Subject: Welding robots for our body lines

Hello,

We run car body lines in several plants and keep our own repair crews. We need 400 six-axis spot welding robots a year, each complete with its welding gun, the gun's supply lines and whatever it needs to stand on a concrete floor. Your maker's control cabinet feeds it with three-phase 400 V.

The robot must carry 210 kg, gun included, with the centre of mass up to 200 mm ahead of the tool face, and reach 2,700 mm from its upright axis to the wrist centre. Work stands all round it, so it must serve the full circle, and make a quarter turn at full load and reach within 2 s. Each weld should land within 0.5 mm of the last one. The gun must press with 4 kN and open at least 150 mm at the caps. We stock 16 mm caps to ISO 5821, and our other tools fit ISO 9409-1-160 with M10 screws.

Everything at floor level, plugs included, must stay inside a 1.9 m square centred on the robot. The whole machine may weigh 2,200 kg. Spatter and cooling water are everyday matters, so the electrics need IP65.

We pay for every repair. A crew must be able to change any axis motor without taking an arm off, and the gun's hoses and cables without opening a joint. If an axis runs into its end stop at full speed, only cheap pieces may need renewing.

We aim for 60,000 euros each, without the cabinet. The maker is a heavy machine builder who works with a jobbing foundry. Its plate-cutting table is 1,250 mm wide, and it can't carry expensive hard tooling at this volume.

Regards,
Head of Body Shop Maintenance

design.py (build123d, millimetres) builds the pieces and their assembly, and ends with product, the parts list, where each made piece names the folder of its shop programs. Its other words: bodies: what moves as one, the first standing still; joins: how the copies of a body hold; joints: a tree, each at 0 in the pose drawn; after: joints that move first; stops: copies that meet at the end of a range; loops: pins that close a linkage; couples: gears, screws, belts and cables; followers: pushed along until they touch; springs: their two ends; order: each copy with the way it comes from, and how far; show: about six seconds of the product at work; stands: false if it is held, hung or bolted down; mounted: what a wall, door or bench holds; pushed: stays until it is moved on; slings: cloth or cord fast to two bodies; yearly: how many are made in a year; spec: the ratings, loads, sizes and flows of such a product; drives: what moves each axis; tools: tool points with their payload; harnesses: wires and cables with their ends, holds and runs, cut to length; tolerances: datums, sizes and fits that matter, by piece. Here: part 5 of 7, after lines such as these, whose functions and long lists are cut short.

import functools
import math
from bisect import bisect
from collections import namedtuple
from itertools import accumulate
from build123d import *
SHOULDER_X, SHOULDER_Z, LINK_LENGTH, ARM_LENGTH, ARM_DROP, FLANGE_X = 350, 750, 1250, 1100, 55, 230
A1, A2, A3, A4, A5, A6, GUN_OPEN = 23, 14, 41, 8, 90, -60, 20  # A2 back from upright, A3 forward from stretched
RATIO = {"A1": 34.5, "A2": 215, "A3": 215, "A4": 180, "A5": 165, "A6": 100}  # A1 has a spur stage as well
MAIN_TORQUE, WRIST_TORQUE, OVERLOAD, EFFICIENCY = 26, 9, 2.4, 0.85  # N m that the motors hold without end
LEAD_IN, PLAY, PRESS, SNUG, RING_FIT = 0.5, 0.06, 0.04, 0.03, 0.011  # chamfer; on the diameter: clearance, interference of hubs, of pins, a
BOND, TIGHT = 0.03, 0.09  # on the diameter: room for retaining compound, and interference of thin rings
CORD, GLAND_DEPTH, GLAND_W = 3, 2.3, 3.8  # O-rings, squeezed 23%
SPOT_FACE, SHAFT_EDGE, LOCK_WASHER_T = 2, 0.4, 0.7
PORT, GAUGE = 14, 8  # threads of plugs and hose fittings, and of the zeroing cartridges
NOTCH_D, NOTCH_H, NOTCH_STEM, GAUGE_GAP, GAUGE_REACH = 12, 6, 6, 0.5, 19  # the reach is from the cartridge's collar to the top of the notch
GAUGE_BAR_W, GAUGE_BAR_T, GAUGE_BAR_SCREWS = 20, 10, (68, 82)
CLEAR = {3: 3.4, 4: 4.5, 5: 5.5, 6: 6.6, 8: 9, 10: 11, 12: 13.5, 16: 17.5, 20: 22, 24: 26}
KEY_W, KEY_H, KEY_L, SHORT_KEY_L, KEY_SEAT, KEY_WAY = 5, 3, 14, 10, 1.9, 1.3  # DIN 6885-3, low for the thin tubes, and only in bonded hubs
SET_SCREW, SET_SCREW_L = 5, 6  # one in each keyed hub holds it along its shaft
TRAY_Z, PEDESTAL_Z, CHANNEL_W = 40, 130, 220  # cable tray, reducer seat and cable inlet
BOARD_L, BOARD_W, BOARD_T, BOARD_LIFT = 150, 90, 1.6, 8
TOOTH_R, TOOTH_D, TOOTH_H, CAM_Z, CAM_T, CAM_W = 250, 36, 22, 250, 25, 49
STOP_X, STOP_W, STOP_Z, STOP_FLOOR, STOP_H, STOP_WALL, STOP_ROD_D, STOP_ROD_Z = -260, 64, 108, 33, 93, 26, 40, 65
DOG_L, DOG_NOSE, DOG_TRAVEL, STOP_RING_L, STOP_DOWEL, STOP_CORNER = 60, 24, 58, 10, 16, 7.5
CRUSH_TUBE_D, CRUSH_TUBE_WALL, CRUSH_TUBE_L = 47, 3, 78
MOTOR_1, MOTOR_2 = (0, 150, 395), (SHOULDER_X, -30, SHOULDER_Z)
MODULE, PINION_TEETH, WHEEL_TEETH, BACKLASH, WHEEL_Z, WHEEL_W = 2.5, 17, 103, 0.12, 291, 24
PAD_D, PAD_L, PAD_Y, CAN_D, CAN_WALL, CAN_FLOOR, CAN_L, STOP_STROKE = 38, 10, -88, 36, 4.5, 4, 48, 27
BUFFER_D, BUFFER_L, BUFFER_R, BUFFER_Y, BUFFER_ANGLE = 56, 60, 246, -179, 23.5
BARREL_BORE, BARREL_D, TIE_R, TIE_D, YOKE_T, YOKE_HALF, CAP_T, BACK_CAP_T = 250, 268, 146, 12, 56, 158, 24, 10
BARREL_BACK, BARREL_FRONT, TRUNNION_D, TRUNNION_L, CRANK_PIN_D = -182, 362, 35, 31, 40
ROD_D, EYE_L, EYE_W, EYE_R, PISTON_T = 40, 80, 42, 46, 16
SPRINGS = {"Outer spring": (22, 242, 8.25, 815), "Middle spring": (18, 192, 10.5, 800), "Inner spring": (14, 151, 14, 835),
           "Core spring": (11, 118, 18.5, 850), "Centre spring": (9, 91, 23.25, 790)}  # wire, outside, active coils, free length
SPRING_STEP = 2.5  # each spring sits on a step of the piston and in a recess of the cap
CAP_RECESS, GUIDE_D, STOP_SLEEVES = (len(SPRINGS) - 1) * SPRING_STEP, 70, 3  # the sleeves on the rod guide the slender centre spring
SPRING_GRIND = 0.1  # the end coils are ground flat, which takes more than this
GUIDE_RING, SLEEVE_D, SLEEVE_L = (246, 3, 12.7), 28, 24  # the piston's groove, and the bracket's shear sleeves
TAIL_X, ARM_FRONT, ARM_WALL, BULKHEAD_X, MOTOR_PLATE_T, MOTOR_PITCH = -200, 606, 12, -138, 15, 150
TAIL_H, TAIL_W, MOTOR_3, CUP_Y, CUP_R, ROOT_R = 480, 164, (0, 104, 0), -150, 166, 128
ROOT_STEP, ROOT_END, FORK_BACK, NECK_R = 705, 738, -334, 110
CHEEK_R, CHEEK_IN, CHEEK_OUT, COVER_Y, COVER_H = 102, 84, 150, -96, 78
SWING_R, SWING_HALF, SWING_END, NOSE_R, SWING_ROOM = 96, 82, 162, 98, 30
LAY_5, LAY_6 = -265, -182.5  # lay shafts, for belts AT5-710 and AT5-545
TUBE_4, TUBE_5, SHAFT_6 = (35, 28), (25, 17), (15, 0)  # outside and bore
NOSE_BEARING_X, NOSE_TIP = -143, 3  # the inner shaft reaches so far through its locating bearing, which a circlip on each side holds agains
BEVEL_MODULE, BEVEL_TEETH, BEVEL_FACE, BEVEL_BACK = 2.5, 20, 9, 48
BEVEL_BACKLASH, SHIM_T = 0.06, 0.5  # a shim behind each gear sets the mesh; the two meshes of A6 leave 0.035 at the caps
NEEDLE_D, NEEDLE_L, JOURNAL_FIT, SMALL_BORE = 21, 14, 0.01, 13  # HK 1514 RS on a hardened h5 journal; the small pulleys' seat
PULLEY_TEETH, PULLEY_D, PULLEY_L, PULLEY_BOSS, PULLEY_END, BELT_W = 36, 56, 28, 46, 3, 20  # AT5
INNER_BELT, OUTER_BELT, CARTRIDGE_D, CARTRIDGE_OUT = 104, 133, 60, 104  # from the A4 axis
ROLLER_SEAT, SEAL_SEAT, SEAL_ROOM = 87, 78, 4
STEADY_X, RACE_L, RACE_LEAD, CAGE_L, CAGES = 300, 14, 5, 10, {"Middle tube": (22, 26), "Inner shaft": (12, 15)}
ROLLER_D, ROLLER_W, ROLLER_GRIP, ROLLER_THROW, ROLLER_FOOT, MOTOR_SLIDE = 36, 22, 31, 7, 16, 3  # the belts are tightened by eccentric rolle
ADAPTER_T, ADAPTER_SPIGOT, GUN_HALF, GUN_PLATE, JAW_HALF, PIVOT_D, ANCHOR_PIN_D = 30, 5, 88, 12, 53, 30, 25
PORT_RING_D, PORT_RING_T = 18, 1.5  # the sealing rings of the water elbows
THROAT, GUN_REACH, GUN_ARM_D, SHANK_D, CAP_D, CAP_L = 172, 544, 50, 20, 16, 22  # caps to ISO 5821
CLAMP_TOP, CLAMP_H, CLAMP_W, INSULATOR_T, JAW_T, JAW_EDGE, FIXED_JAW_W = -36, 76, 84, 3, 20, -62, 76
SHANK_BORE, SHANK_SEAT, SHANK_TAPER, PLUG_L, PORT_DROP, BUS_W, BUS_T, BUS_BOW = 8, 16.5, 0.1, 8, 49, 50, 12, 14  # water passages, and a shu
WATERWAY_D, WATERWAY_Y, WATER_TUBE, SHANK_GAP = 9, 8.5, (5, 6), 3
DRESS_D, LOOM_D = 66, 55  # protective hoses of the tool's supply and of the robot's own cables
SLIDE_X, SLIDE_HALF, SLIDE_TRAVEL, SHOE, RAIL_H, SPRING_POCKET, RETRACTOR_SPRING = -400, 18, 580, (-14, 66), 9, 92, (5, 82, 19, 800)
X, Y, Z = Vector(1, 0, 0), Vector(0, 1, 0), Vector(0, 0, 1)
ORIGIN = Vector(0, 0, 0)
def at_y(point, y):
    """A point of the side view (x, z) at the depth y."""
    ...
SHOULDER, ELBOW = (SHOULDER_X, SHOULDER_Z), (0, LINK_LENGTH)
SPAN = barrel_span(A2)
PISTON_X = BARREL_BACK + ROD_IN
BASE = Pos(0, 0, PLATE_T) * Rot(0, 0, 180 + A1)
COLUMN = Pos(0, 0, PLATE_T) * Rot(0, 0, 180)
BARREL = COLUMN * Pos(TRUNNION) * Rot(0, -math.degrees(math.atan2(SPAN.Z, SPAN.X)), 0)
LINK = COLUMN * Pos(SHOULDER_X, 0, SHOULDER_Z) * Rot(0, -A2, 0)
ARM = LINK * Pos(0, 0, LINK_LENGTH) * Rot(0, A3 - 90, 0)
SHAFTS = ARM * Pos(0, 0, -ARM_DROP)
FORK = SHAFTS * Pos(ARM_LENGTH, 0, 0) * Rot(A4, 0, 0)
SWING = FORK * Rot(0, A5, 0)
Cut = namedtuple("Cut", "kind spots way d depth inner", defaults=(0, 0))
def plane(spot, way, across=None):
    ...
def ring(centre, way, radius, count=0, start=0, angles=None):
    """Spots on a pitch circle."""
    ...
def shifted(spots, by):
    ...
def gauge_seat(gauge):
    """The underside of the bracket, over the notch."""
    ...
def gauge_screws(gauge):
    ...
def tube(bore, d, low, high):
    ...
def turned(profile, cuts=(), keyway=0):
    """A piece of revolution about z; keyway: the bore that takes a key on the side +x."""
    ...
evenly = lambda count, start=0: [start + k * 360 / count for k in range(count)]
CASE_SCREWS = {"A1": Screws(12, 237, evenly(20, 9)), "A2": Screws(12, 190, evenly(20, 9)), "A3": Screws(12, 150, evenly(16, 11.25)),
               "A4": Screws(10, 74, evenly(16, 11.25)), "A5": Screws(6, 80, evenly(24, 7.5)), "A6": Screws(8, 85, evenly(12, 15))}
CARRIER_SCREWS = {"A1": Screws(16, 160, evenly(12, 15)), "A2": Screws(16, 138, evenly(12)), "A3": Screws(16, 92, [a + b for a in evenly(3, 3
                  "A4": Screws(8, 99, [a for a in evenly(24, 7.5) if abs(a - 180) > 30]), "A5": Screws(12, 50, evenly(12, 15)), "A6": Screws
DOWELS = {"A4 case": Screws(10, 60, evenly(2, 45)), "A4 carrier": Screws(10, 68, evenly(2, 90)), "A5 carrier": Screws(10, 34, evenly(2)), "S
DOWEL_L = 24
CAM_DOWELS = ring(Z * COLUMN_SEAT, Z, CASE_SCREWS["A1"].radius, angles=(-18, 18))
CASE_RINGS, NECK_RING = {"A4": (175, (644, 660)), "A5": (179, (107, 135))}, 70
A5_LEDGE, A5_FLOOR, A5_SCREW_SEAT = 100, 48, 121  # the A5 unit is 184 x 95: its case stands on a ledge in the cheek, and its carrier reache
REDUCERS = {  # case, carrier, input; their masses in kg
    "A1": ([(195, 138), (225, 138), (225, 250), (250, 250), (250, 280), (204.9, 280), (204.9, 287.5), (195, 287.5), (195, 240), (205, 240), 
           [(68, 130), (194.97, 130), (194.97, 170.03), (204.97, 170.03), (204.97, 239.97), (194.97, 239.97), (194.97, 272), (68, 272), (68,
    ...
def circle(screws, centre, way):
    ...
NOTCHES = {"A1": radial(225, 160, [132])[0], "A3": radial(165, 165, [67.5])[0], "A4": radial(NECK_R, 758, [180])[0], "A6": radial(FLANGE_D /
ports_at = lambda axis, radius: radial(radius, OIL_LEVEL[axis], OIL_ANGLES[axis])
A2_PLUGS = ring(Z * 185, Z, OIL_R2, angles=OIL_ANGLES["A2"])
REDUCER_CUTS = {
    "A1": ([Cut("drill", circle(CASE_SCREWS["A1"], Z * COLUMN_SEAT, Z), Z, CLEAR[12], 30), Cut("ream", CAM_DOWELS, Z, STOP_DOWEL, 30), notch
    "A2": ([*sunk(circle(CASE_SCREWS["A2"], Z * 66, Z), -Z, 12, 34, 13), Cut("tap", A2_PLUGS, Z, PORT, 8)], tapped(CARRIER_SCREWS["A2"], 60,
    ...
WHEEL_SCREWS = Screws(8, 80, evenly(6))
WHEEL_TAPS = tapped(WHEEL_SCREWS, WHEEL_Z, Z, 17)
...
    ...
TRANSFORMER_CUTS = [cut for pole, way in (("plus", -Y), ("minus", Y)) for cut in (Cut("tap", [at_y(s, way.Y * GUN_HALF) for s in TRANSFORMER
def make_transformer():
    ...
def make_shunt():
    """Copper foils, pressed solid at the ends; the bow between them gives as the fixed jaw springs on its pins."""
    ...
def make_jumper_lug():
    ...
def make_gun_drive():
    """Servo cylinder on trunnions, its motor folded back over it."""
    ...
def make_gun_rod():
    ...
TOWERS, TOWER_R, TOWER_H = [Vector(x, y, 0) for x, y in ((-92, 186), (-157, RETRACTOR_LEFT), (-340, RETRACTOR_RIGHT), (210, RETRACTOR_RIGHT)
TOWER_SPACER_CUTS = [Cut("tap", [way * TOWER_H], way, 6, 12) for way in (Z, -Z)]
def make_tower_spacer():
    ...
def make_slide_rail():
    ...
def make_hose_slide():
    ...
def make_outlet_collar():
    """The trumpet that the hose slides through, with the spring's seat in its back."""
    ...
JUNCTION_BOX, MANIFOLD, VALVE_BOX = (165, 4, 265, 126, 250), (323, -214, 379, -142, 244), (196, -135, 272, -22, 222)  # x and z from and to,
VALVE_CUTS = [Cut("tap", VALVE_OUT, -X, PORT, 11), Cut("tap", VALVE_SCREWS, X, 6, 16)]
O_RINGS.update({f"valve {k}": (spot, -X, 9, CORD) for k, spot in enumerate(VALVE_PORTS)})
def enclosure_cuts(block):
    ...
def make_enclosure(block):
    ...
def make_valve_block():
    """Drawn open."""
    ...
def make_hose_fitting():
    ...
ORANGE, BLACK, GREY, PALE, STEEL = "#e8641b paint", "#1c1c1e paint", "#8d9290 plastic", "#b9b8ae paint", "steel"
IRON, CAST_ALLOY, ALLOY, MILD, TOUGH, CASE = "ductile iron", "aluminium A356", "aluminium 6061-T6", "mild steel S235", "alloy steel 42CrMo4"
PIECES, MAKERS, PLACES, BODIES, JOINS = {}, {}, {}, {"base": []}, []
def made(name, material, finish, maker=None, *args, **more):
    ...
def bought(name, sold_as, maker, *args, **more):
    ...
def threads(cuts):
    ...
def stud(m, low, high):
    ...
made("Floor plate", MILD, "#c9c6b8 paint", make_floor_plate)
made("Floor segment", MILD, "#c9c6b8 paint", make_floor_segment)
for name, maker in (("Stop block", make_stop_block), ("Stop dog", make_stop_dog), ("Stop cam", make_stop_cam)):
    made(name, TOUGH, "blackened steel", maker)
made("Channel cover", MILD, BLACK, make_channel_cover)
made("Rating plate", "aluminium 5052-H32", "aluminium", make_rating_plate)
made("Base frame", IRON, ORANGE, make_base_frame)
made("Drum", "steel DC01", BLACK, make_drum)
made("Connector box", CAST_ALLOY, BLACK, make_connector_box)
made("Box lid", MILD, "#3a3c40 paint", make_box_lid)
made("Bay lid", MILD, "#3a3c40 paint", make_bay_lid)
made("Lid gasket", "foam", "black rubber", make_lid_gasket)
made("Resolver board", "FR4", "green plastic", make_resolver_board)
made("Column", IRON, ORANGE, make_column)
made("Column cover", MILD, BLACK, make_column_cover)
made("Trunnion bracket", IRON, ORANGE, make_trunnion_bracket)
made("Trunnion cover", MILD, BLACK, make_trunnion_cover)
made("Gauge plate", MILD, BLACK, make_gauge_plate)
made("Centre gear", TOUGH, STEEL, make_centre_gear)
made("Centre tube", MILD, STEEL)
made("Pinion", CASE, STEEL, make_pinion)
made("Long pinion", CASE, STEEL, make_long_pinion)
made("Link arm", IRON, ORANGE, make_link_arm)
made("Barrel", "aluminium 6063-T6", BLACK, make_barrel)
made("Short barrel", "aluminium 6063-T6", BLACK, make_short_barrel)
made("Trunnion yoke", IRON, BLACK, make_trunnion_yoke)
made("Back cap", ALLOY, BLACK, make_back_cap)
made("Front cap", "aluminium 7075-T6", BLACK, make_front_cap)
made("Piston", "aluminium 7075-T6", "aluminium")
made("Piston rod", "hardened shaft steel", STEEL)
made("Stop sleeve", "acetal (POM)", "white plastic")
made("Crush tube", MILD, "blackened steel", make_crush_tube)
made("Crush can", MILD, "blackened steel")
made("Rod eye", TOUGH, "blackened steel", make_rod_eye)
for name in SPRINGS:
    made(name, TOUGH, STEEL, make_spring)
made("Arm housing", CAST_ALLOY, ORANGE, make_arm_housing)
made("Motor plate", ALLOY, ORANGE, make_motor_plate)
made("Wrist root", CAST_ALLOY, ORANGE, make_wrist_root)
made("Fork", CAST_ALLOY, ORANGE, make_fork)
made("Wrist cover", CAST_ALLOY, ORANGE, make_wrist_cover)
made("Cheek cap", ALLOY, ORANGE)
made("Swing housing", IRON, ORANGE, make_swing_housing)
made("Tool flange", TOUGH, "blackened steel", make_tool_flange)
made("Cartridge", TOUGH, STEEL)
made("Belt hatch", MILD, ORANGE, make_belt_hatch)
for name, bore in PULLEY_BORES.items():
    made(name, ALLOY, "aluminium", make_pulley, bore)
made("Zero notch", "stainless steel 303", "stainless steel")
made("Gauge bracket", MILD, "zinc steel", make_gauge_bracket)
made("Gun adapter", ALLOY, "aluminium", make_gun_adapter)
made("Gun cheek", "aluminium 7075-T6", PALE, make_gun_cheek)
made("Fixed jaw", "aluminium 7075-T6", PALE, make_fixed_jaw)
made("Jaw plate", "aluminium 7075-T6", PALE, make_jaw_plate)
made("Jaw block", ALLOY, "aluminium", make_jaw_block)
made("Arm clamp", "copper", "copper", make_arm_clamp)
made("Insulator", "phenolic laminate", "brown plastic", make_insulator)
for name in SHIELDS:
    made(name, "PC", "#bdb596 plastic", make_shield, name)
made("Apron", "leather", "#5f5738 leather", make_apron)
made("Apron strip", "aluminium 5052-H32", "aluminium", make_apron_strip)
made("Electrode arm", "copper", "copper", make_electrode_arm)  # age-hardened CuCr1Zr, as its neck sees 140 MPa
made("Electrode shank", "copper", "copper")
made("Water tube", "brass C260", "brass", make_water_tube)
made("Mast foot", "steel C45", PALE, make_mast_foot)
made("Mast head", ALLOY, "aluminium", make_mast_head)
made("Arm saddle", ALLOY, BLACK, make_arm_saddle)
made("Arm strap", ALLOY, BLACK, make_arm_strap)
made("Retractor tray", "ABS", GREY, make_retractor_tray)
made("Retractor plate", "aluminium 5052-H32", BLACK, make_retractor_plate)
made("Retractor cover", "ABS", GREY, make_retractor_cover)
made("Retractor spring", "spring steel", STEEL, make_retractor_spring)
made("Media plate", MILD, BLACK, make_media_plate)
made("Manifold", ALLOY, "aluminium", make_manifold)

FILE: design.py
made("Pulley flange", "aluminium 5052-H32", "aluminium", make_pulley_flange)
for name in ("Pulley spacer", "Roller post", "Retractor post"):
    made(name, ALLOY, "aluminium")
made("Pivot spacer", "phosphor bronze", "bronze")
made("Anchor spacer", "stainless steel 303", "stainless steel")
for name in (*SHAFT_LIST, "Stop rod", "Crank pin", "Pivot pin", "Anchor pin", "Clevis pin", "Hose mast"):
    made(name, TOUGH, STEEL)
for name in LONG_SHAFTS:
    made(name, "structural steel S355", STEEL, make_plain_length, name)
    made(f"{name} steady", TOUGH, STEEL, make_steady, name)

RATED = {"A1": 4900, "A2": 5000, "A3": 4800, "A4": 1400, "A5": 1300, "A6": 800}
for axis, (*_, kilos) in REDUCERS.items():
    unit = f"cycloidal reducer {RATIO[axis]}:1, {RATED[axis]} Nm, with main bearings and seals"
    for which, part in enumerate(("case", "carrier")):
        bought(f"{axis} reducer {part}", unit, make_reducer_ring, axis, which, material="steel", finish="#3a3c40 paint" if axis in ("A1", "A2") else ORANGE, grams=1000 * kilos[which], threads=threads(REDUCER_CUTS[axis][which]))
    bought(f"{axis} reducer input", unit, make_reducer_input, axis, material="steel", finish=STEEL, grams=1000 * kilos[2], threads=threads(WHEEL_TAPS * (axis == "A1")))
# The shoulder's amplifier is set to the torque of the other two main motors, for its reducer's sake. The shoulder's brake holds the stretched arm even with the outer spring broken.
for (name, motor), rating, kilos in zip(MOTOR_KINDS.items(), (f"5 kW, {MAIN_TORQUE} Nm at standstill", "6.5 kW, 34 Nm at standstill and 40 Nm at its brake", f"2.5 kW, {WRIST_TORQUE} Nm at standstill"), ((19, 6), (26, 8), (8, 2.5))):
    unit = f"AC servomotor 400 V {rating}, with 24 V brake and resolver"
    bought(f"{name} motor", unit, make_stator, motor, material="aluminium", finish=BLACK, grams=1000 * kilos[0])
    bought(f"{name} rotor", unit, make_rotor, motor, material="steel", finish=STEEL, grams=1000 * kilos[1])
for size, sizes in BEARINGS.items():
    for outer, part in enumerate(("inner", "outer")):
        bought(f"Bearing {size} {part}", "sealed {} bearing {} {}x{}x{}".format(BEARING_KINDS.get(size, "ball"), size, *sizes), make_bearing_ring, size, outer, material="steel", finish=STEEL)
for size in BUSHES:
    bought(f"Bush {size}", f"wrapped PTFE-lined bush {size}", make_bush, size, material="bronze", finish="bronze")
for name, centres in (("Motor belt", MOTOR_PITCH), ("Long belt", -LAY_5), ("Short belt", -LAY_6)):
    bought(name, f"toothed belt {BELT_W} AT5/{2 * centres + 5 * PULLEY_TEETH:.0f}", make_belt, centres, material="rubber", finish="black rubber")
for name, sizes in SEALS.items():
    bought(name, "radial shaft seal {}x{}x{} FKM".format(*sizes), make_lip_seal, *sizes, material="rubber FKM", finish="black rubber")
for wheel, name in enumerate(("Roller hub", "Roller wheel")):
    bought(name, f"eccentric belt tension roller {ROLLER_D}x{ROLLER_W} on sealed ball bearings", make_tension_roller, wheel, material="steel", finish=STEEL)
bought("Guide ring", "PTFE guide tape 9.7x1.5, cut to length", turned, tube(GUIDE_RING[0], GUIDE_RING[0] + 3, *GUIDE_RING[1:]), material="PTFE", finish="brown plastic", flexible=True)
bought("Shear sleeve", f"spring pin ISO 8752 {SLEEVE_D}x{SLEEVE_L}", turned, tube(CLEAR[16], SLEEVE_D + TIGHT, -SLEEVE_L / 2, SLEEVE_L / 2), material="spring steel", finish="blackened steel")  # drawn as fitted, without its slit
for name, length in (("Key", KEY_L), ("Short key", SHORT_KEY_L)):
    bought(name, f"parallel key DIN 6885-3 {KEY_W}x{KEY_H}x{length}", make_key, length, material="steel", finish=STEEL)
for name, bore in (("Bevel gear", TUBE_5[0]), ("Inner bevel gear", SHAFT_6[0])):
    bought(name, f"Zerol mitre gear, module {BEVEL_MODULE}, {BEVEL_TEETH} teeth, case-hardened with ground flanks, matched in pairs, bore {bore}", make_bevel_gear, bore, material="hardened steel", finish=STEEL,
           threads=threads([set_screw_hole(BEVEL_PORT, bore)]))
bought("Set screw", f"ISO4026 M{SET_SCREW}x{SET_SCREW_L}", make_set_screw, finish="blackened steel")
SHIMS = {15: (21, SHIM_T), 25: (35, SHIM_T), 35: (45, BULKHEAD_X - BELT_4)}
for d, (outside, thickness) in SHIMS.items():
    bought(f"Shim {d}", f"shim ring DIN 988 {d}x{outside}x{thickness}", turned, tube(d + 0.1, outside, -thickness, 0), material="steel", finish=STEEL)
    bought(f"Circlip {d}", f"circlip for shaft {d}, DIN 471", make_circlip, d, material="spring steel", finish="blackened steel", flexible=True)
bought("Needle bearing", f"drawn-cup needle bearing HK1514-RS {SHAFT_6[0]}x{NEEDLE_D}x{NEEDLE_L}, sealed on the belt side", turned, tube(SHAFT_6[0] + 0.03, NEEDLE_D + 0.02, 0, NEEDLE_L), material="steel", finish=STEEL)
for bore, d in CAGES.values():
    bought(f"Needle cage {bore}", f"half of a two-part needle bearing cage K{bore}x{d}x{CAGE_L}, greased", make_needle_cage, bore, d, material="steel", finish=STEEL)
bought("Buffer", f"polyurethane stop buffer {BUFFER_D}x{BUFFER_L} on a steel plate with M10 stud", make_turned, "Buffer", material="TPU", finish="black rubber", grams=240, threads=stud(10, -16, 0))

bought("Oil plug", "magnetic screw plug DIN 908 M14x1.5 with sealing ring", make_oil_plug, material="steel", finish="zinc steel", threads=stud(PORT, -12, 0))
bought("Drain valve", "oil drain valve M14x1.5 with sealing ring and cap", make_drain_valve, material="brass", finish="brass", threads=stud(PORT, -12, 0))
for name, reach in (("Gauge", GAUGE_REACH), ("Long gauge", CHEEK_OUT - SWING_HALF)):
    unit = f"zeroing cartridge M{GAUGE} with spring-loaded gauge pin, reach {reach}"
    bought(f"{name} cartridge", unit, make_gauge_cartridge, reach, material="stainless steel", finish="stainless steel", threads=stud(GAUGE, 1 - GAUGE_BAR_T, 0))
    bought(f"{name} pin", unit, make_gauge_pin, reach, material="hardened steel", finish=STEEL)
bought("Stop ring", f"polyurethane buffer ring {STOP_ROD_D}x52x{STOP_RING_L} on a steel washer", turned, tube(STOP_ROD_D, 52, 0, STOP_RING_L), material="TPU", finish="black rubber", grams=28)
for name, d, length in (("Cam dowel", STOP_DOWEL, 70), ("Block dowel", STOP_DOWEL, 50), ("Wrist dowel", 10, DOWEL_L)):
    bought(name, f"hardened dowel pin ISO 8734 {d}x{length}", turned, tube(0, d, -length / 2, length / 2), material="hardened steel", finish=STEEL)
bought("Stop pad", f"polyurethane stop pad {PAD_D}x{PAD_L} on a steel plate with spigot", make_stop_pad, material="TPU", finish="black rubber", grams=55)
bought("Wrist pad", f"polyurethane buffer plate {2 * WRIST_PAD_HALF}x{WRIST_PAD_W}x{WRIST_PAD_T} on a steel back", make_wrist_pad, material="steel", finish="black rubber", grams=125)
for name, hole, grip in (("Core plug", CORE_PLUG_D, 1.2), ("Hole plug", 6, 0.4), ("Spindle plug", TUBE_5[1], 0.6)):
    bought(name, f"ribbed rubber plug {hole}", make_rubber_plug, hole, grip, material="rubber NBR", finish="black rubber")
bought("Anchor", "bonded anchor rod M20", turned, tube(0, 20, 0, 82), material="steel", finish="zinc steel", threads=stud(20, 0, 82))  # its length in the floor is left off
bought("Anchor nut", "ISO4032 M20", make_nut, 20, 30, 18)
bought("Anchor washer", "washer ISO 7093 22x60x4", turned, tube(22, 60, 0, 4), material="steel", finish="zinc steel")
bought("Base bolt", "ISO4017 M24x80", make_bolt, 24, 80, 36, 15)
bought("Clip bolt", "ISO4017 M6x20", make_bolt, 6, 20, 10, 4)
bought("Base washer", "ISO7089 M24", turned, tube(25, 44, 0, 4))
bought("Base pin", "ISO2338 20x80", turned, tube(0, 20, 0, 80))
for name, d, held, free in (("Flat-sided pin", 20, 30, 50), ("Diamond dowel", 10, DOWEL_L // 2, DOWEL_L // 2), ("Cam diamond dowel", STOP_DOWEL, 20, 50), ("Flange pin", 10, 10, 10)):
    bought(name, f"flat-sided diamond dowel pin {d}x{held + free}, shank ground m6", make_flat_sided_pin, d, held, free, material="hardened steel", finish=STEEL)
bought("Jaw dowel", "ISO2338 12x40", turned, tube(0, 12, 0, 2 * JAW_T))
TIE_L = BARREL_FRONT - BARREL_BACK + CAP_T + BACK_CAP_T + 30
bought("Tie rod", f"ROD M12x{TIE_L} 10.9", turned, tube(0, TIE_D, -TIE_L, 0))
bought("Tie nut", "five-sided security nut M12, strength class 10, with its own key", make_tie_nut, material="steel", finish="zinc steel", threads=threads(TIE_NUT_CUTS))
bought("Strip nut", "ISO4032 M5", make_nut, 5, 8, 4.7)
bought("Rod stud", "ROD M20x60 10.9", turned, tube(0, 20, -60, 0))
bought("Bellows", "rod bellows 44x100", make_bellows, material="rubber NBR", finish="black rubber")
bought("Pin washer", "washer ISO 7093 8.4x24x2", turned, tube(8.4, 24, 0, 2), material="steel", finish="zinc steel")
bought("Earth lock washer", "serrated lock washer DIN 6798 A 6.4, for earthing", turned, tube(6.4, 11, 0, LOCK_WASHER_T), material="steel", finish="zinc steel")
WASHERS = {5: (5.3, 10, 1), 6: (6.4, 12, 1.6), 8: (8.4, 16, 1.6), 10: (10.5, 20, 2), 12: (13, 24, 2.5), 16: (17, 30, 3)}
for m, (bore, d, thickness) in WASHERS.items():
    bought(f"Washer M{m}", f"ISO7089 M{m}", turned, tube(bore, d, 0, thickness))
bought("Lid spacer", f"spacer ring 6.4x10x{LID_GAP}", turned, tube(6.4, 10, 0, LID_GAP), material="brass", finish="nickel")
bought("Insulating bush", "glass-epoxy shoulder bush for M10", turned, [(5.15, -30), (6.65, -30), (6.65, 0), (12.75, 0), (12.75, INSULATOR_T), (5.15, INSULATOR_T)], material="phenolic laminate", finish="brown plastic")
bought("Pivot washer", "washer ISO 7093 13x37x3", turned, tube(13, 37, 0, 3), material="steel", finish="zinc steel")
bought("Heavy washer", "hardened washer DIN 6340 13x35x5", turned, tube(13, 35, 0, 5), material="hardened steel", finish="zinc steel")
bought("Rod washer", "washer ISO 7094 13.5x44x4", turned, tube(13.5, 44, 0, 4), material="steel", finish="zinc steel")
bought("Board pillar", "hexagon spacer M3x8 male-female", make_board_pillar, material="brass", finish="brass", threads=stud(3, -5, 0) + threads([Cut("tap", [Z * BOARD_LIFT], Z, 3, 6)]))
bought("Motor inlet", "heavy-duty bulkhead connector 690 V with hood, 12 contacts of 40 A and 28 of 16 A", make_inlet, INLETS["Motor inlet"][2], 48, material="aluminium", finish="#8d9290 paint", grams=1100)
bought("Power inlet", "heavy-duty bulkhead connector 690 V with hood, 3 contacts of 135 A", make_inlet, INLETS["Weld inlet"][2], 46, material="aluminium", finish="#8d9290 paint", grams=900)
bought("Data inlet", "heavy-duty screened bulkhead connector with hood, 6 contacts of 16 A", make_inlet, INLETS["Data inlet"][2], 42, material="aluminium", finish="#8d9290 paint", grams=750)
bought("Cable entry", "split cable entry frame IP65 with gasket and slit rubber inserts", make_cable_entry, material="PA6", finish="black plastic")
bought("Slim inlet", "heavy-duty bulkhead connector 500 V with slim hood, M25x1.5, 8 contacts of 16 A", make_slim_inlet, material="aluminium", finish=PALE, grams=220, threads=stud(25, -12, 0))
bought("Water inlet", "bulkhead hose coupling 12, M25x1.5", make_water_inlet, material="brass", finish="brass", grams=110, threads=stud(25, -12, 0))
bought("Transformer", "water-cooled MFDC welding transformer 500 V 90 kVA with rectifier and two thermostats", make_transformer, material="aluminium", finish="#3a3c40 paint", grams=26000, threads=threads(TRANSFORMER_CUTS))
for name, maker, grams in (("Gun drive", make_gun_drive, 11000), ("Gun drive rod", make_gun_rod, 1400)):
    bought(name, "roller screw servo actuator 400 V 15 kN, with brake and resolver", maker, material="steel", finish="aluminium", grams=grams)
bought("Electrode cap", "electrode cap ISO 5821 16x22", turned, [(0, 0), (3, 0), (CAP_D / 2, 6), (CAP_D / 2, CAP_L), (6, CAP_L), (5.5, CAP_L - 10), (0, CAP_L - 10)], material="copper", finish="copper")
for name in HOSE:
    bought(name, f"hinged hose holder {HOSE[name]}", make_holder, name, material="PA6", finish="black plastic")
bought("Deck clip", f"hose clip {DRESS_D} with one lug", make_deck_clip, material="steel", finish="blackened steel")
bought("Tower spacer", f"hexagon spacer M6x{2 * TOWER_H} female-female", make_tower_spacer, material="steel", finish="zinc steel", threads=threads(TOWER_SPACER_CUTS))
bought("Post screw", "ISO10642 M8x55", make_countersunk_screw, 8, 55, finish="blackened steel")
bought("Outlet collar", "hose trumpet 70 with foot", make_outlet_collar, material="PA6", finish=GREY)
bought("Hose fitting", "push-in fitting M14x1.5 with captive sealing ring, for hose 12", make_hose_fitting, material="brass", finish="nickel", threads=stud(PORT, -10, 0))
bought("Elbow fitting", "long swivel push-in elbow M14x1.5 with sealing collar, for hose 8", make_elbow_fitting, material="brass", finish="nickel", threads=stud(PORT, -ELBOW_STEM, PORT_RING_T - SPOT_FACE))
bought("Sealing ring", f"soft copper sealing ring DIN 7603 A {PORT}x{PORT_RING_D}x{PORT_RING_T}", make_sealing_ring, material="copper", finish="copper")
bought("Taper plug", "magnetic taper plug DIN 906 M14x1.5", make_taper_plug, material="steel", finish="zinc steel", threads=stud(PORT, -PLUG_L, 0))
for d in (WATERWAY_D - 1, WATERWAY_D):
    bought(f"Sealing plug {d}", f"expander sealing plug {d}", turned, tube(0, d + TIGHT, -PLUG_L, 0), material="stainless steel", finish="stainless steel")
bought("Shunt", f"laminated copper shunt {BUS_W}x{BUS_T} of 0.2 foils, with press-welded ends", make_shunt, material="copper", finish="copper")
bought("Insulating dowel", "glass-epoxy dowel 10x24", turned, tube(0, 10, 0, 24), material="phenolic laminate", finish="brown plastic")
bought("Clamp washer", "heavy washer DIN 7349 10.5x25x4", turned, tube(10.5, 25, 0, 4), material="steel", finish="zinc steel")
bought("Gun dowel", "pull dowel ISO 8735 10x24", turned, [(0, -24), (5, -24), (5, 0), (3, 0), (3, -10), (0, -10)], material="hardened steel", finish=STEEL)
bought("Mast pin", f"spring pin ISO 8752 {MAST_PIN_D}x{ADAPTER_T}", turned, tube(3.6, MAST_PIN_D + TIGHT, -ADAPTER_T / 2, ADAPTER_T / 2), material="spring steel", finish="blackened steel")
for name, maker in (("Slide rail", make_slide_rail), ("Hose slide", make_hose_slide)):
    bought(name, f"dry-running linear slide, stroke {SLIDE_TRAVEL}, with end stops and split hose clamp {DRESS_D}", maker, material="aluminium" if name == "Slide rail" else "acetal (POM)", finish="black plastic")
bought("Jumper lug", "pressed copper lug 600 mm2 for M12", make_jumper_lug, material="copper", finish="copper")
for name, block, sold_as, finish in (("Junction box", JUNCTION_BOX, "plug-in junction box 690 V for gun supply", "#dcdedb paint"), ("Flow monitor", VALVE_BOX, "cooling water monitor 24 V with shut-off valve, flow sensor and check valve", "#3a3c40 paint")):
    bought(name, sold_as, make_enclosure, block, material="aluminium", finish=finish, grams=1200, threads=threads(enclosure_cuts(block)))
bought("Valve block", PIECES["Flow monitor"]["bought"], make_valve_block, material="brass", finish="nickel", threads=threads(VALVE_CUTS))


# ================================================================ where each copy goes, in the order of assembly
def point(frame, spot=ORIGIN):
    return [round(v, 4) for v in (frame * Pos(spot)).position]


def heading(frame, way):
    return [round(v, 7) for v in (frame * Pos(way)).position - frame.position]


def on(frame, spot=ORIGIN, way=Z, facing=None):
    return frame * Location(plane(spot, way, facing))


def last(piece, earlier=0):
    return f"{piece}-{len(PLACES[piece]) - earlier}"


def put(parts, places, way=Z, travel=60, pressed=None, join="press"):
    """One step. parts: {piece: body}, all at each of the places; they come from `way` of the first place; pressed: the copy that the first piece is joined to."""
    places, names = places if isinstance(places, list) else [places], []
    for place in places:
        for piece, body in parts.items():
            PLACES.setdefault(piece, []).append(place)
            BODIES.setdefault(body, []).append(last(piece))
            names.append(last(piece))
        if pressed:
            JOINS.append([last(next(iter(parts))), pressed, join])
    return {"put": names, "from": heading(places[0], way), "travel": travel}


def each(piece, body, frame, spots, way, travel=60, pressed=None):
    return put({piece: body}, [on(frame, s, way) for s in spots], Z, travel, pressed)


def screws(m, length, body, frame, spots, way, lift=0):
    """Cap screws are grade 12.9 and go in with thread locker, which also seals the through holes."""
    name = bought(f"Screw M{m}x{length}", f"ISO4762 M{m}x{length}", make_screw, m, length, finish="blackened steel")
    return each(name, body, frame, shifted(spots, way * lift), way, length + 2)


def washered(m, length, body, frame, spots, way, lift=0):
    return [each(f"Washer M{m}", body, frame, shifted(spots, way * lift), way, 30), screws(m, length, body, frame, spots, way, lift + WASHERS[m][2])]


def earth_point(body, frame, spot, way=Z):
    return [each("Earth lock washer", body, frame, [spot], way, 10), screws(6, 8, body, frame, [spot], way, LOCK_WASHER_T)]


def cord_ring(bore, body, frame, spot, way):
    piece = bought(f"O-ring {bore}", f"ORING {bore}x{CORD}", make_o_ring, bore, material="rubber NBR", finish="black rubber")
    return each(piece, body, frame, [spot], way, 20)


def o_ring(name, body, frame):
    spot, way, bore, _ = O_RINGS[name]
    return cord_ring(bore, body, frame, spot - way * (GLAND_DEPTH / 2), way)


def case_rings(axis, body, frame):
    bore, levels = CASE_RINGS[axis]
    return [cord_ring(bore, body, frame, Z * level, -Z) | {"travel": 100} for level in levels[::-1]]


def dowels(joint, body, frame, level, way, host, first="Wrist dowel"):
    """A round one, and one that is flattened toward it; where a close spigot centres the joint, both are flattened."""
    return [put({piece: body}, on(frame, spot, way, spot - Z * level), Z, 20, host) for piece, spot in zip((first, "Diamond dowel"), circle(DOWELS[joint], Z * level, Z))]


def plugs(piece, body, frame, ports):
    return [each(piece, body, frame, [spot], way, 20) for spot, way in ports]


def notch(body, frame, spot, way, host):
    return each("Zero notch", body, frame, [spot], way, 12, host)


def gauge_cartridge(body, frame, spot, way, kind="Gauge", travel=22):
    return put({f"{kind} cartridge": body, f"{kind} pin": body}, on(frame, spot, way), Z, travel)


def gauge_bracket(body, frame, gauge, sideways=False):
    """It is set over the notch when the robot is measured, and its screws are sealed."""
    seat = gauge_seat(gauge)
    place = on(frame, seat, gauge.way, gauge.along)
    bracket, fixing = put({"Gauge bracket": body}, place, Z, 20), screws(5, 20, body, frame, gauge_screws(gauge).spots, gauge.way, GAUGE_BAR_T)
    probe = gauge_cartridge(body, frame, seat + gauge.way * GAUGE_BAR_T, gauge.way)
    return [*group(f"{body} gauge", [bracket, probe], place, Y, 200), fixing] if sideways else [bracket, fixing, probe]


def batches(spots, size):
    return [spots[k:k + size] for k in range(0, len(spots), size)]


def group(name, steps, frame, way, travel, **more):
    return [{"group": name, "steps": steps}, {"put": ["@" + name], "from": heading(frame, way), "travel": travel, **more}]


def bearing(size, place, shaft_body, housing_body, way=Z, travel=40):
    return put({f"Bearing {size} inner": shaft_body, f"Bearing {size} outer": housing_body}, place, way, travel)


def seat_bearing(size, shaft, housing):
    """The inner ring is pressed on and the outer set in retaining compound; a ring whose seat is None slides."""
    JOINS.extend([last(f"Bearing {size} {part}"), seat, join] for part, seat, join in (("inner", shaft, "press"), ("outer", housing, "glue")) if seat)
    return []


def key(shaft, body, frame, which):
    middle, length = SHAFT_LIST[shaft].keys[which]
    d = next(round(d) for d, low, high in shaft_steps(shaft) if low < middle < high)
    return put({"Key" if length == KEY_L else "Short key": body}, on(frame, (d / 2 - KEY_SEAT, 0, middle), X, Z), Z, 6, last(shaft))


def circlip(body, d, height):
    return put({f"Circlip {d}": body}, SHAFT_FRAMES[body] * Pos(0, 0, height), -X, 2 * d)


def reducer(axis, place, bodies, way, travel):
    return put({f"{axis} reducer {part}": body for part, body in zip(("case", "carrier", "input"), bodies)}, place, way, travel)


def holders(frame, body, *names):
    steps = []
    for name in names:
        holder = HOLDERS[name]
        heads = shifted(holder_feet(holder), holder.up * FOOT_T)
        place = on(frame, holder.spot, holder.up, holder.along)
        under_deck = {"path": [heading(place, move) for move in (Z * 25, Y * 8, Z * 100)]} if holder.up == -Z else {}
        steps += [{**put({holder.piece: body}, place, Z, 20), **under_deck},
                  screws(6, 20, body, frame, heads, holder.up) if holder.piece in HOSE else each("Clip bolt", body, frame, heads, holder.up, 22)]
        HOLDS[name] = {"by": last(holder.piece), "at": point(PLACES[holder.piece][-1], holder_ring(holder.piece)), "along": heading(frame, holder.along)}
    return steps


HOLDS, MOTORS = {}, {}
MOTOR_PLACES = {"A1": on(COLUMN, MOTOR_1, Z, -X), "A2": on(COLUMN, MOTOR_2, Y, -Z), "A3": on(ARM, MOTOR_3, Y, Z),
                **{axis: on(SHAFTS, (MOTOR_FACE, 0, k * MOTOR_PITCH), -X, Y) for axis, k in (("A4", 1), ("A5", -1), ("A6", 0))}}


def main_motor(axis, body, pinion, clocking=0):
    place, rotor, kind = MOTOR_PLACES[axis], f"{axis} rotor", KIND_OF[axis]
    shaft = place * Rot(0, 0, clocking)
    both = put({f"{kind} motor": body}, place)
    both["put"] += put({f"{kind} rotor": rotor}, shaft)["put"]
    MOTORS[axis] = both["put"]
    return [*group(f"{axis} motor", [both, put({pinion: rotor}, shaft, -Z, 60, last(f"{kind} rotor"))], place, Z, 480),
            screws(12, 35, body, place, motor_screws(MOTOR_KINDS[kind], ORIGIN, Z), Z, MOTOR_KINDS[kind].flange)]


def wrist_motor(axis, stub=None):
    place, rotor = MOTOR_PLACES[axis], f"{axis} rotor"
    both = put({"Wrist motor": "arm"}, place)
    both["put"] += put({"Wrist rotor": rotor}, place if stub else SHAFT_FRAMES[rotor] * Pos(0, 0, MOTOR_6))["put"]
    MOTORS[axis], steps = both["put"], [both]
    if stub:
        seat = place * Pos(0, 0, SHAFT_LIST[stub].low)
        steps = [put({stub: rotor}, place, pressed=last("Wrist rotor"), join="glue"), key(stub, rotor, place, 0), *pulley("Small bore pulley", rotor, seat, last(stub), -Z, True), both]
        steps = [*group(f"{axis} motor", steps, place, Z, 100), belt_on("Motor belt", "arm", on(seat, ORIGIN, Z, Y if axis == "A4" else -Y))]
    return [*steps, *washered(8, 25, "arm", place, motor_screws(WRIST_MOTOR, ORIGIN, Z), Z, WRIST_MOTOR.flange)]


def set_screw(body, place, port, shaft):
    spot, way = port
    return each("Set screw", body, place, [Z * spot.Z + way * ((shaft + RING_FIT) / 2 + SET_SCREW_L)], way, 24)


def pulley(piece, body, place, shaft, way=Z, flanged=False):
    steps = [put({piece: body}, place, way, 70, shaft, "glue")]
    if flanged:
        flanges = [put({"Pulley flange": body}, place * Pos(0, 0, z), side, 10, last(piece)) for z, side in ((1, -Z), (PULLEY_L - PULLEY_END, Z))]
        steps = group(f"{body} pulley", steps + flanges, place, way, 70)
    return [*steps, set_screw(body, place, PULLEY_PORT, PULLEY_BORES[piece])]


def belt_on(piece, body, place):
    return {"put": put({piece: body}, place)["put"], "in_place": "wound"}


HALF_TOOTH = Rot(0, 0, 180 / BEVEL_TEETH)
SHAFT_FRAMES = {"A4 shaft": on(FORK, ORIGIN, -X), "A5 shaft": on(FORK, X * LAY_5, -X, -Y), "A6 rotor": on(FORK, X * LAY_6, -X, -Y),
                "A5 lay shaft": on(FORK, X * LAY_5, -Y, -X) * HALF_TOOTH, "A6 lay shaft": on(FORK, X * LAY_6, -Y, -X) * HALF_TOOTH,
                "A5 input": on(FORK, ORIGIN, -Y, X), "A6 cross shaft": on(SWING, ORIGIN, -Y, X) * HALF_TOOTH, "A6 input": on(SWING, ORIGIN, X, Y)}


def long_shaft(name, body):
    frame = SHAFT_FRAMES[body]
    rear = frame * Pos(0, 0, steady_ends(name)[1] - LONG_SHAFTS[name].low)
    return [put({name: body}, frame), put({f"{name} nose": body}, frame, -Z, 20, last(name), "weld"), put({f"{name} steady": body}, frame, Z, 20, last(name), "weld"),
            put({name: body}, rear, Z, 20, last(f"{name} steady"), "weld"), put({f"{name} tail": body}, frame, Z, 20, last(name), "weld")]


def needle_cage(name, body):
    """Grease holds the halves in their groove until the next tube is over them."""
    return [put({f"Needle cage {CAGES[name][0]}": body}, SHAFT_FRAMES[body] * Pos(0, 0, CAGE_AT[name]) * Rot(0, 0, turn), X, 40) for turn in evenly(2)]


def geared_shaft(shaft, body, gear="Bevel gear", ball_bearing=None):
    frame = SHAFT_FRAMES[body]
    seat = frame * Pos(0, 0, BEVEL_BACK)
    steps, shaft = (long_shaft(shaft, body), f"{shaft} nose") if shaft in LONG_SHAFTS else ([put({shaft: body}, frame)], shaft)
    steps += [circlip(body, *CLIP_AT[shaft])] if shaft in CLIP_AT else []
    steps += [bearing(ball_bearing, seat, body, "fork", -Z, 60)] if ball_bearing else []
    steps += [put({f"Shim {round(SHAFT_LIST[shaft].steps[0][0])}": body}, seat, -Z, 100), key(shaft, body, frame, 0), put({gear: body}, frame, -Z, 100, last(shaft), "glue")]
    GEARS[body], SPINDLES[body] = last(gear), last(shaft)
    return steps + [set_screw(body, frame, BEVEL_PORT, round(SHAFT_LIST[shaft].steps[0][0]))]


GEARS, SPINDLES, PULLEYS, ROLLERS = {}, {}, {}, {}


def inner_seal(body):
    return each("Inner seal", body, SHAFT_FRAMES[body], [Z * (TOE - SEALS["Inner seal"][2])], Z, 20, SPINDLES[body]) | {"from": heading(SHAFT_FRAMES[body], -Z)}

def cartridge(body, spindle, x):
    frame, seat = SHAFT_FRAMES[body], on(FORK, X * x, -Y)
    steps = [put({"Cartridge": "fork"}, seat), each("Spindle seal", "fork", seat, [Z * SEAL_SEAT], Z, 40, last("Cartridge")), bearing("NA4905", seat * Pos(0, 0, ROLLER_SEAT), body, "fork"),
             *group(f"{body} spindle", [*geared_shaft(spindle, body, ball_bearing="6005"), each("Spindle plug", body, frame, [Z * TOE], -Z, 20, last(spindle)) if "lay" in body else inner_seal(body)], frame, -Z, 140)]
    for size in ("6005", "NA4905"):
        seat_bearing(size, last(spindle), last("Cartridge"))
    return [*group(f"{body} cartridge", steps, seat, Z, 100), screws(5, 12, "fork", seat, circle(CARTRIDGE_SCREWS, Z * (CARTRIDGE_OUT - 5), Z), Z),
            *([put({"Pulley spacer": body}, frame * Pos(0, 0, INNER_BELT), Z, 70)] if spindle == "Long spindle" else []), key(spindle, body, frame, 1)]


def keyed_pulley(piece, body, height, flanged=False, way=Z):
    steps = pulley(piece, body, SHAFT_FRAMES[body] * Pos(0, 0, height), SPINDLES[body], way, flanged)
    PULLEYS[body] = last(piece)
    return steps


def tension_roller(body, lift, screw):
    ROLLERS[body] = on(FORK, ROLLER_SPOTS[body] - Y * lift - Z * ROLLER_THROW, -Y, Z)
    return [put({"Roller hub": "fork", "Roller wheel": body}, ROLLERS[body]), screws(6, screw, "fork", FORK, [ROLLER_SPOTS[body]], -Y, lift + ROLLER_GRIP)]


def build_swing():
    nose, frame = on(SWING, ORIGIN, X), SHAFT_FRAMES["A6 input"]
    flange = nose * Rot(0, 0, A6)
    return [put({"Swing housing": "swing"}, SWING), each("Cheek seal", "swing", SWING, [Y * (21.5 - SWING_HALF)], -Y, 30, "Swing housing-1"),
            bearing("61912", on(SWING, Y * (13 - SWING_HALF), -Y), "fork", "swing"),
            *group("A6 input", [*geared_shaft("Output spindle", "A6 input"), bearing("6305", frame * Pos(0, 0, OUTPUT_SEAT), "A6 input", "swing", Z, 90)], frame, Z, 160),
            *seat_bearing("6305", "Output spindle-1", "Swing housing-1"),
            reducer("A6", nose, ("swing", "flange", "A6 input"), Z, 80), screws(8, 25, "swing", nose, circle(CASE_SCREWS["A6"], Z * 175, Z), Z),
            put({"Tool flange": "flange"}, flange), screws(10, 30, "flange", flange, circle(CARRIER_SCREWS["A6"], Z * (FLANGE_X - 12), Z), Z),
            notch("swing", SWING, NOTCH_5, Y, "Swing housing-1"), notch("flange", flange, *NOTCHES["A6"], "Tool flange-1"), *gauge_bracket("swing", SWING, GAUGE_6),
            *plugs("Taper plug", "swing", SWING, SWING_PLUGS), *plugs("Taper plug", "swing", nose, ports_at("A6", NOSE_R))]


def build_wrist():
    """The cover, the cartridges and the flanges go on with liquid gasket, and the shafts pass their seals in a fitting sleeve. The wrist draws out of its three splines, and leaves motors and belts on the arm."""
    inner, middle = SHAFT_FRAMES["A6 rotor"], SHAFT_FRAMES["A5 shaft"]
    root, cheek, cross = on(SHAFTS, ORIGIN, X), on(FORK, ORIGIN, Y), SHAFT_FRAMES["A5 input"]
    turned_root = root * Rot(0, 0, A4)
    steps = [put({"Fork": "fork"}, FORK), *dowels("A4 carrier", "fork", turned_root, 770, -Z, "Fork-1"),
             *group("inner shaft", [*geared_shaft("Inner shaft", "A6 rotor", "Inner bevel gear"), circlip("A6 rotor", SHAFT_6[0], NOSE_CLIPS[1]),
                                    bearing("6002", on(FORK, X * NOSE_BEARING_X, -X), "A6 rotor", "fork", -Z, 20), circlip("A6 rotor", SHAFT_6[0], NOSE_CLIPS[0])], inner, Z, 200),
             *seat_bearing("6002", "Inner shaft nose-1", "Fork-1"), *needle_cage("Inner shaft", "A6 rotor"),
             *group("middle tube", [*geared_shaft("Middle tube", "A5 shaft", ball_bearing="6305"), put({"Needle bearing": "A5 shaft"}, middle * Pos(0, 0, TOE), -Z, 30, "Middle tube nose-1"),
                                    inner_seal("A5 shaft")], middle, Z, 1120),
             *seat_bearing("6305", "Middle tube nose-1", "Fork-1")]
    unit = put({"A4 reducer case": "arm"}, root, -Z, 1050)
    unit["put"] += put({"A4 reducer carrier": "fork", "A4 reducer input": "A4 shaft"}, turned_root)["put"]
    unit = [unit, *case_rings("A4", "arm", root), cord_ring(NECK_RING, "fork", root, Z * (770 - GLAND_DEPTH / 2), Z),
            put({"Neck seal": "fork"}, middle * Pos(0, 0, NECK_SEAL_AT), -Z, 20, "A4 reducer carrier-1"), *dowels("A4 case", "arm", root, 640, -Z, "A4 reducer case-1")]
    steps += [*group("A4 reducer", unit, root, -Z, 1050), screws(8, 30, "fork", turned_root, circle(CARRIER_SCREWS["A4"], Z * 752, Z), -Z),
              put({"Wrist root": "arm"}, root, -Z, 1020), *washered(10, 35, "arm", root, circle(CASE_SCREWS["A4"], Z * 622, Z), -Z), *needle_cage("Middle tube", "A5 shaft"),
              *cartridge("A5 lay shaft", "Long spindle", LAY_5), *cartridge("A6 lay shaft", "Lay spindle", LAY_6),
              *[step for spot, way in WRIST_PADS for step in (put({"Wrist pad": "fork"}, on(FORK, spot, way, Y), Z, 20),
                                                              screws(5, 10, "fork", FORK, [spot + Y * y for y in WRIST_PAD_HOLES], way, WRIST_PAD_BACK))],
              *group("swing", build_swing(), FORK, X, 220), *cartridge("A6 cross shaft", "Short spindle", 0), *seat_bearing("61912", None, "Swing housing-1"),
              put({"Needle bearing": "A6 cross shaft"}, cross * Pos(0, 0, SPINDLE_END - NEEDLE_L), Z, 30, last("Short spindle")),
              *group("cross shaft", [put({"Cross shaft": "A5 input"}, cross), circlip("A5 input", *CLIP_AT["Cross shaft"]), key("Cross shaft", "A5 input", cross, 0)], cross, -Z, 330)]
    SPINDLES["A5 input"] = "Cross shaft-1"
    JOINS.append(["A5 reducer input-1", "Cross shaft-1", "glue"])  # the other two inputs slide on their splines
    return steps + [
        *group("A5 reducer", [reducer("A5", cheek, ("fork", "swing", "A5 input"), Z, 90), *case_rings("A5", "fork", cheek), *dowels("A5 carrier", "swing", cheek, A5_FLOOR, -Z, "A5 reducer carrier-1", "Diamond dowel")], cheek, Z, 120),
        screws(6, 55, "fork", cheek, circle(CASE_SCREWS["A5"], Z * 143, Z), Z),
        screws(12, 90, "swing", cheek, circle(CARRIER_SCREWS["A5"], Z * A5_SCREW_SEAT, Z), Z), put({"Cheek cap": "fork"}, cheek, Z, 30, "A5 reducer case-1"),
        *keyed_pulley("Pulley", "A6 lay shaft", INNER_BELT, True), *keyed_pulley("Pulley", "A6 cross shaft", INNER_BELT), belt_on("Short belt", "fork", on(FORK, (LAY_6, -INNER_BELT, 0), -Y)),
        *tension_roller("A6 roller", 0, 40), key("Cross shaft", "A5 input", cross, 1),
        *keyed_pulley("Pulley", "A5 lay shaft", OUTER_BELT, True), *keyed_pulley("Small bore pulley", "A5 input", OUTER_BELT), belt_on("Long belt", "fork", on(FORK, (LAY_5, -OUTER_BELT, 0), -Y)),
        each("Roller post", "fork", FORK, [ROLLER_SPOTS["A5 roller"]], -Y, 70), *tension_roller("A5 roller", OUTER_BELT - INNER_BELT, 70),
        put({"Wrist cover": "fork"}, on(FORK, Y * COVER_Y, -Y), Z, 90), screws(5, 16, "fork", FORK, [at_y(s, COVER_Y) for s in WRIST_COVER_SPOTS], -Y, 8),
        *plugs("Oil plug", "fork", FORK, FORK_PLUGS), *plugs("Taper plug", "fork", FORK, CHEEK_PLUGS), *plugs("Taper plug", "arm", root, ports_at("A4", ROOT_R)),
        each("Gauge plate", "fork", FORK, [GAUGE_PLATE_AT], Y, 20), screws(5, 12, "fork", FORK, GAUGE_PLATE_SPOTS, Y, GAUGE_PLATE_T), gauge_cartridge("fork", FORK, FORK_GAUGE, Y, "Long gauge", 72)]


def build_outer_tube():
    body, frame = "A4 shaft", SHAFT_FRAMES["A4 shaft"]
    SPINDLES[body] = "Outer tube tail-1"
    return [*long_shaft("Outer tube", body), circlip(body, *CLIP_AT["Outer tube tail"]), bearing("6007", on(SHAFTS, X * (BULKHEAD_X + BEARINGS["6007"][2]), -X), body, "arm", Z, 60), *seat_bearing("6007", "Outer tube tail-1", "Arm housing-1"),
            put({"Shim 35": body}, frame * Pos(0, 0, back(BELT_4))), key("Outer tube tail", body, frame, 0), *keyed_pulley("Large bore pulley", body, back(BELT_4))]


def build_motor_plate():
    """It carries the pulley of A5 on a splined hub."""
    body, frame, tail = "A5 shaft", SHAFT_FRAMES["A5 shaft"], on(SHAFTS, X * TAIL_X, -X)
    SPINDLES[body] = "Spline hub-1"
    return [put({"Spline hub": body}, frame), bearing("3811", tail * Pos(0, 0, -PLATE_BOSS_H), body, "arm"), *seat_bearing("3811", "Spline hub-1", "Motor plate-1"),
            key("Spline hub", body, frame, 0), *keyed_pulley("Large bore pulley", body, HUB_5, way=-Z), put({"Motor plate": "arm"}, tail)]


def build_arm():
    elbow, root = on(ARM, ORIGIN, -Y), on(SHAFTS, ORIGIN, X)
    steps = [put({"Arm housing": "arm"}, ARM), *group("outer tube", build_outer_tube(), ARM, -X, 920), *group("wrist", build_wrist(), ARM, X, 980),
             *[{**screws(8, 70, "arm", root, spots, Z), "path": [heading(root, Z * 109), heading(root, (spots[1] + spots[2]).project_to_plane(Plane.XY))]}
               for spots in batches(circle(ROOT_SCREWS, Z * (ROOT_STEP - 44), Z), 4)],
             notch("fork", root * Rot(0, 0, A4), *NOTCHES["A4"], "A4 reducer carrier-1"), *gauge_bracket("arm", root, GAUGE_4),
             *group("motor plate", build_motor_plate(), ARM, -X, 110), screws(6, 20, "arm", ARM, TAIL_SPOTS, -X, MOTOR_PLATE_T - 7),
             *wrist_motor("A4", "Long motor stub"), *wrist_motor("A5", "Short motor stub"), *wrist_motor("A6"),
             put({"Belt hatch": "arm"}, on(ARM, Y * (HATCH_Y + HATCH_T), -Y), -Z, 30), screws(5, 12, "arm", ARM, HATCH_SPOTS, Y, HATCH_T),
             put({"Shaft seal": "arm"}, on(elbow, Z * 75, -Z), -Z, 100, "Arm housing-1"), bearing("6010", elbow * Pos(0, 0, 76), "A3 rotor", "arm", Z, 100), o_ring("A3", "arm", ARM)]
    unit = put({"A3 reducer case": "arm"}, elbow, Z, 80)
    unit["put"] += put({"A3 reducer carrier": "link"}, on(LINK, at_y(ELBOW, 0), -Y))["put"] + put({"A3 reducer input": "A3 rotor"}, on(ARM, ORIGIN, -Y, Z))["put"]
    return steps + [unit, screws(12, 45, "arm", elbow, circle(CASE_SCREWS["A3"], Z * 171, Z), Z), *main_motor("A3", "arm", "Long pinion"), *seat_bearing("6010", None, "Arm housing-1"),
                    *plugs("Buffer", "arm", ARM, BUFFER_SEATS), notch("arm", elbow, *NOTCHES["A3"], "A3 reducer case-1"),
                    *plugs("Oil plug", "arm", ARM, ARM_PLUGS), each("Core plug", "arm", ARM, [on_shafts(CORE_PLUG_X, 124)], Y, 20, "Arm housing-1"),
                    *[each("Hole plug", "arm", ARM, cut.spots, cut.way, 20, "Arm housing-1") for cut in ARM_TOOLING]]


def build_stop():
    block, ends = BASE * Pos(STOP_AT), [(way * STOP_HALF + Z * STOP_ROD_Z, way) for way in (-Y, Y)]
    steps = [put({"Stop block": "base"}, block), each("Block dowel", "base", BASE, PLINTH_DOWELS, Z, 70, "Base frame-1"), screws(16, 45, "base", block, STOP_SCREWS, Z, -17), put({"Stop dog": "A1 dog"}, block),
             *[put({"Crush tube": "base"}, on(block, spot - way * STOP_WALL, -way, Z), X, 60, "Stop block-1", "glue") for spot, way in ends],
             *[put({"Stop ring": "base"}, on(block, spot - way * (STOP_WALL + CRUSH_TUBE_L), -way, Z), X, 60, f"Crush tube-{k + 1}", "glue") for k, (spot, way) in enumerate(ends)],
             each("Stop rod", "base", block, [ends[1][0]], Y, 2 * STOP_HALF + 5)]
    for spot, way in ends:
        steps += [each("Rod washer", "base", block, [spot], way, 10), screws(12, 20, "base", block, [spot], way, 4)]
    return steps


def shoulder_stop(spot, way):
    return [each("Crush can", "column", COLUMN, [spot], way, 20), screws(8, 16, "column", COLUMN, [spot], way, CAN_FLOOR) | {"travel": CAN_L + 16},
            put({"Stop pad": "column"}, on(COLUMN, spot + way * CAN_L, way), Z, 20, last("Crush can"), "glue")]


def build_turntable():
    """Column, A1 reducer and base are bolted together from below."""
    gearing = [reducer("A1", COLUMN, ("column", "base", "A1 wheel"), Z, 60), put({"Centre gear": "A1 wheel"}, COLUMN * Pos(0, 0, WHEEL_Z)),
               screws(8, 30, "A1 wheel", COLUMN, circle(WHEEL_SCREWS, Z * (WHEEL_Z + WHEEL_W - 9), Z), Z)]
    PLACES["A1 reducer carrier"] = [BASE]
    base = [put({"Base frame": "base"}, BASE), put({"Tube seal": "base"}, on(BASE, Z * (PEDESTAL_Z - GLAND_DEPTH), -Z), -Z, 30, "Base frame-1"), o_ring("base", "base", BASE), *holders(BASE, "base", *hosted("Base frame")),
            *build_box()]
    case = CASE_SCREWS["A1"]
    return [put({"Column": "column"}, COLUMN), put({"Centre tube": "column"}, COLUMN, -Z, 60, "Column-1"), *holders(COLUMN, "column", *hosted("Column")),
            o_ring("A1", "column", COLUMN), *group("A1 gearing", gearing, COLUMN, -Z, 230), notch("column", COLUMN, *NOTCHES["A1"], "A1 reducer case-1"),
            screws(12, 50, "column", COLUMN, ring(Z * CAM_Z, Z, case.radius, angles=[a for a in case.angles if a not in CAM_ANGLES]), -Z),
            put({"Stop cam": "column"}, COLUMN * Pos(TOOTH_R, 0, CAM_Z), -Z, 140), each("Cam dowel", "column", COLUMN, shifted(CAM_DOWELS[:1], Z * -15), -Z, 80, "Column-1"),
            put({"Cam diamond dowel": "column"}, on(COLUMN, CAM_DOWELS[1], -Z, Y), Z, 80, "Column-1"),
            screws(12, 60, "column", PLACES["Stop cam"][0], CAM_SCREWS, -Z, -15),
            *group("base", [*base, *build_stop(), *plugs("Drain valve", "base", BASE, [SUMP_PORT]), *gauge_bracket("base", BASE, GAUGE_1)], BASE, -Z, 220),
            screws(16, 55, "base", BASE, circle(CARRIER_SCREWS["A1"], Z * 100, Z), -Z)]


def hosted(host):
    return [name for name, holder in HOLDERS.items() if holder.host == host]


def build_link():
    hub = on(LINK, ORIGIN, -Y)
    steps = [put({"Link arm": "link"}, LINK)]
    unit = put({"A2 reducer case": "link"}, hub, -Z, 110)
    unit["put"] += put({"A2 reducer carrier": "column", "A2 reducer input": "A2 rotor"}, on(COLUMN, at_y(SHOULDER, 0), -Y, -Z))["put"]
    return steps + [unit, screws(12, 40, "link", hub, circle(CASE_SCREWS["A2"], Z * 79, Z), -Z), *holders(LINK, "link", *hosted("Link arm")),
                    each("Oil plug", "link", hub, A2_PLUGS, Z, 40), notch("link", LINK, NOTCH_2, Y, "Link arm-1")]


def build_counterbalance():
    """It is closed in a press against the springs, and a split spacer on the rod holds the eye out while the crank pin goes in or out."""
    along = lambda x: on(BARREL, X * x, X)
    eye = on(BARREL, (SPAN.length, EYE_W / 2, 0), -Y)
    rod = [put({"Piston rod": "rod"}, along(ROD_START)), put({"Piston": "rod"}, along(PISTON_X), -Z), screws(20, 50, "rod", BARREL, [X * (PISTON_X + 21)], -X),
           *[put({"Stop sleeve": "rod"}, along(PISTON_X + 46 + k * STOP_SLEEVE_L), Z, 580, "Piston rod-1") for k in range(STOP_SLEEVES)], belt_on("Guide ring", "rod", along(PISTON_X))]
    return [put({"Trunnion yoke": "barrel"}, along(-YOKE_T / 2)),
            put({"Barrel": "barrel"}, along(YOKE_T / 2)), put({"Short barrel": "barrel"}, on(BARREL, X * (-YOKE_T / 2), -X)), *group("rod", rod, BARREL, -X, 640),
            put({"Back cap": "barrel"}, along(BARREL_BACK - BACK_CAP_T), -Z), *[put({name: "barrel"}, along(PISTON_X + PISTON_T + k * SPRING_STEP - SPRING_GRIND), Z, 620) for k, name in enumerate(SPRINGS)],
            put({"Front cap": "barrel"}, along(BARREL_FRONT), Z, 110), put({"Bush 40x44x12": "barrel"}, along(BARREL_FRONT + CAP_RECESS + 1), Z, 110, "Front cap-1"),
            each("Tie rod", "barrel", along(BARREL_FRONT + CAP_T + 15), TIE_SPOTS, Z, TIE_L), each("Tie nut", "barrel", along(BARREL_FRONT + CAP_T), TIE_SPOTS, Z, 20),
            each("Tie nut", "barrel", along(BARREL_BACK - BACK_CAP_T), TIE_SPOTS, -Z, 20), put({"Bellows": "barrel"}, along(BARREL_FRONT + CAP_T), Z, 90),
            put({"Rod stud": "rod"}, along(ROD_START + ROD_L + 27)), put({"Rod eye": "rod"}, eye, X),
            bearing("NNF5008", eye * Pos(0, 0, (EYE_W - EYE_BEARING_W) / 2), "link", "rod", Z, 60), *seat_bearing("NNF5008", None, "Rod eye-1")]
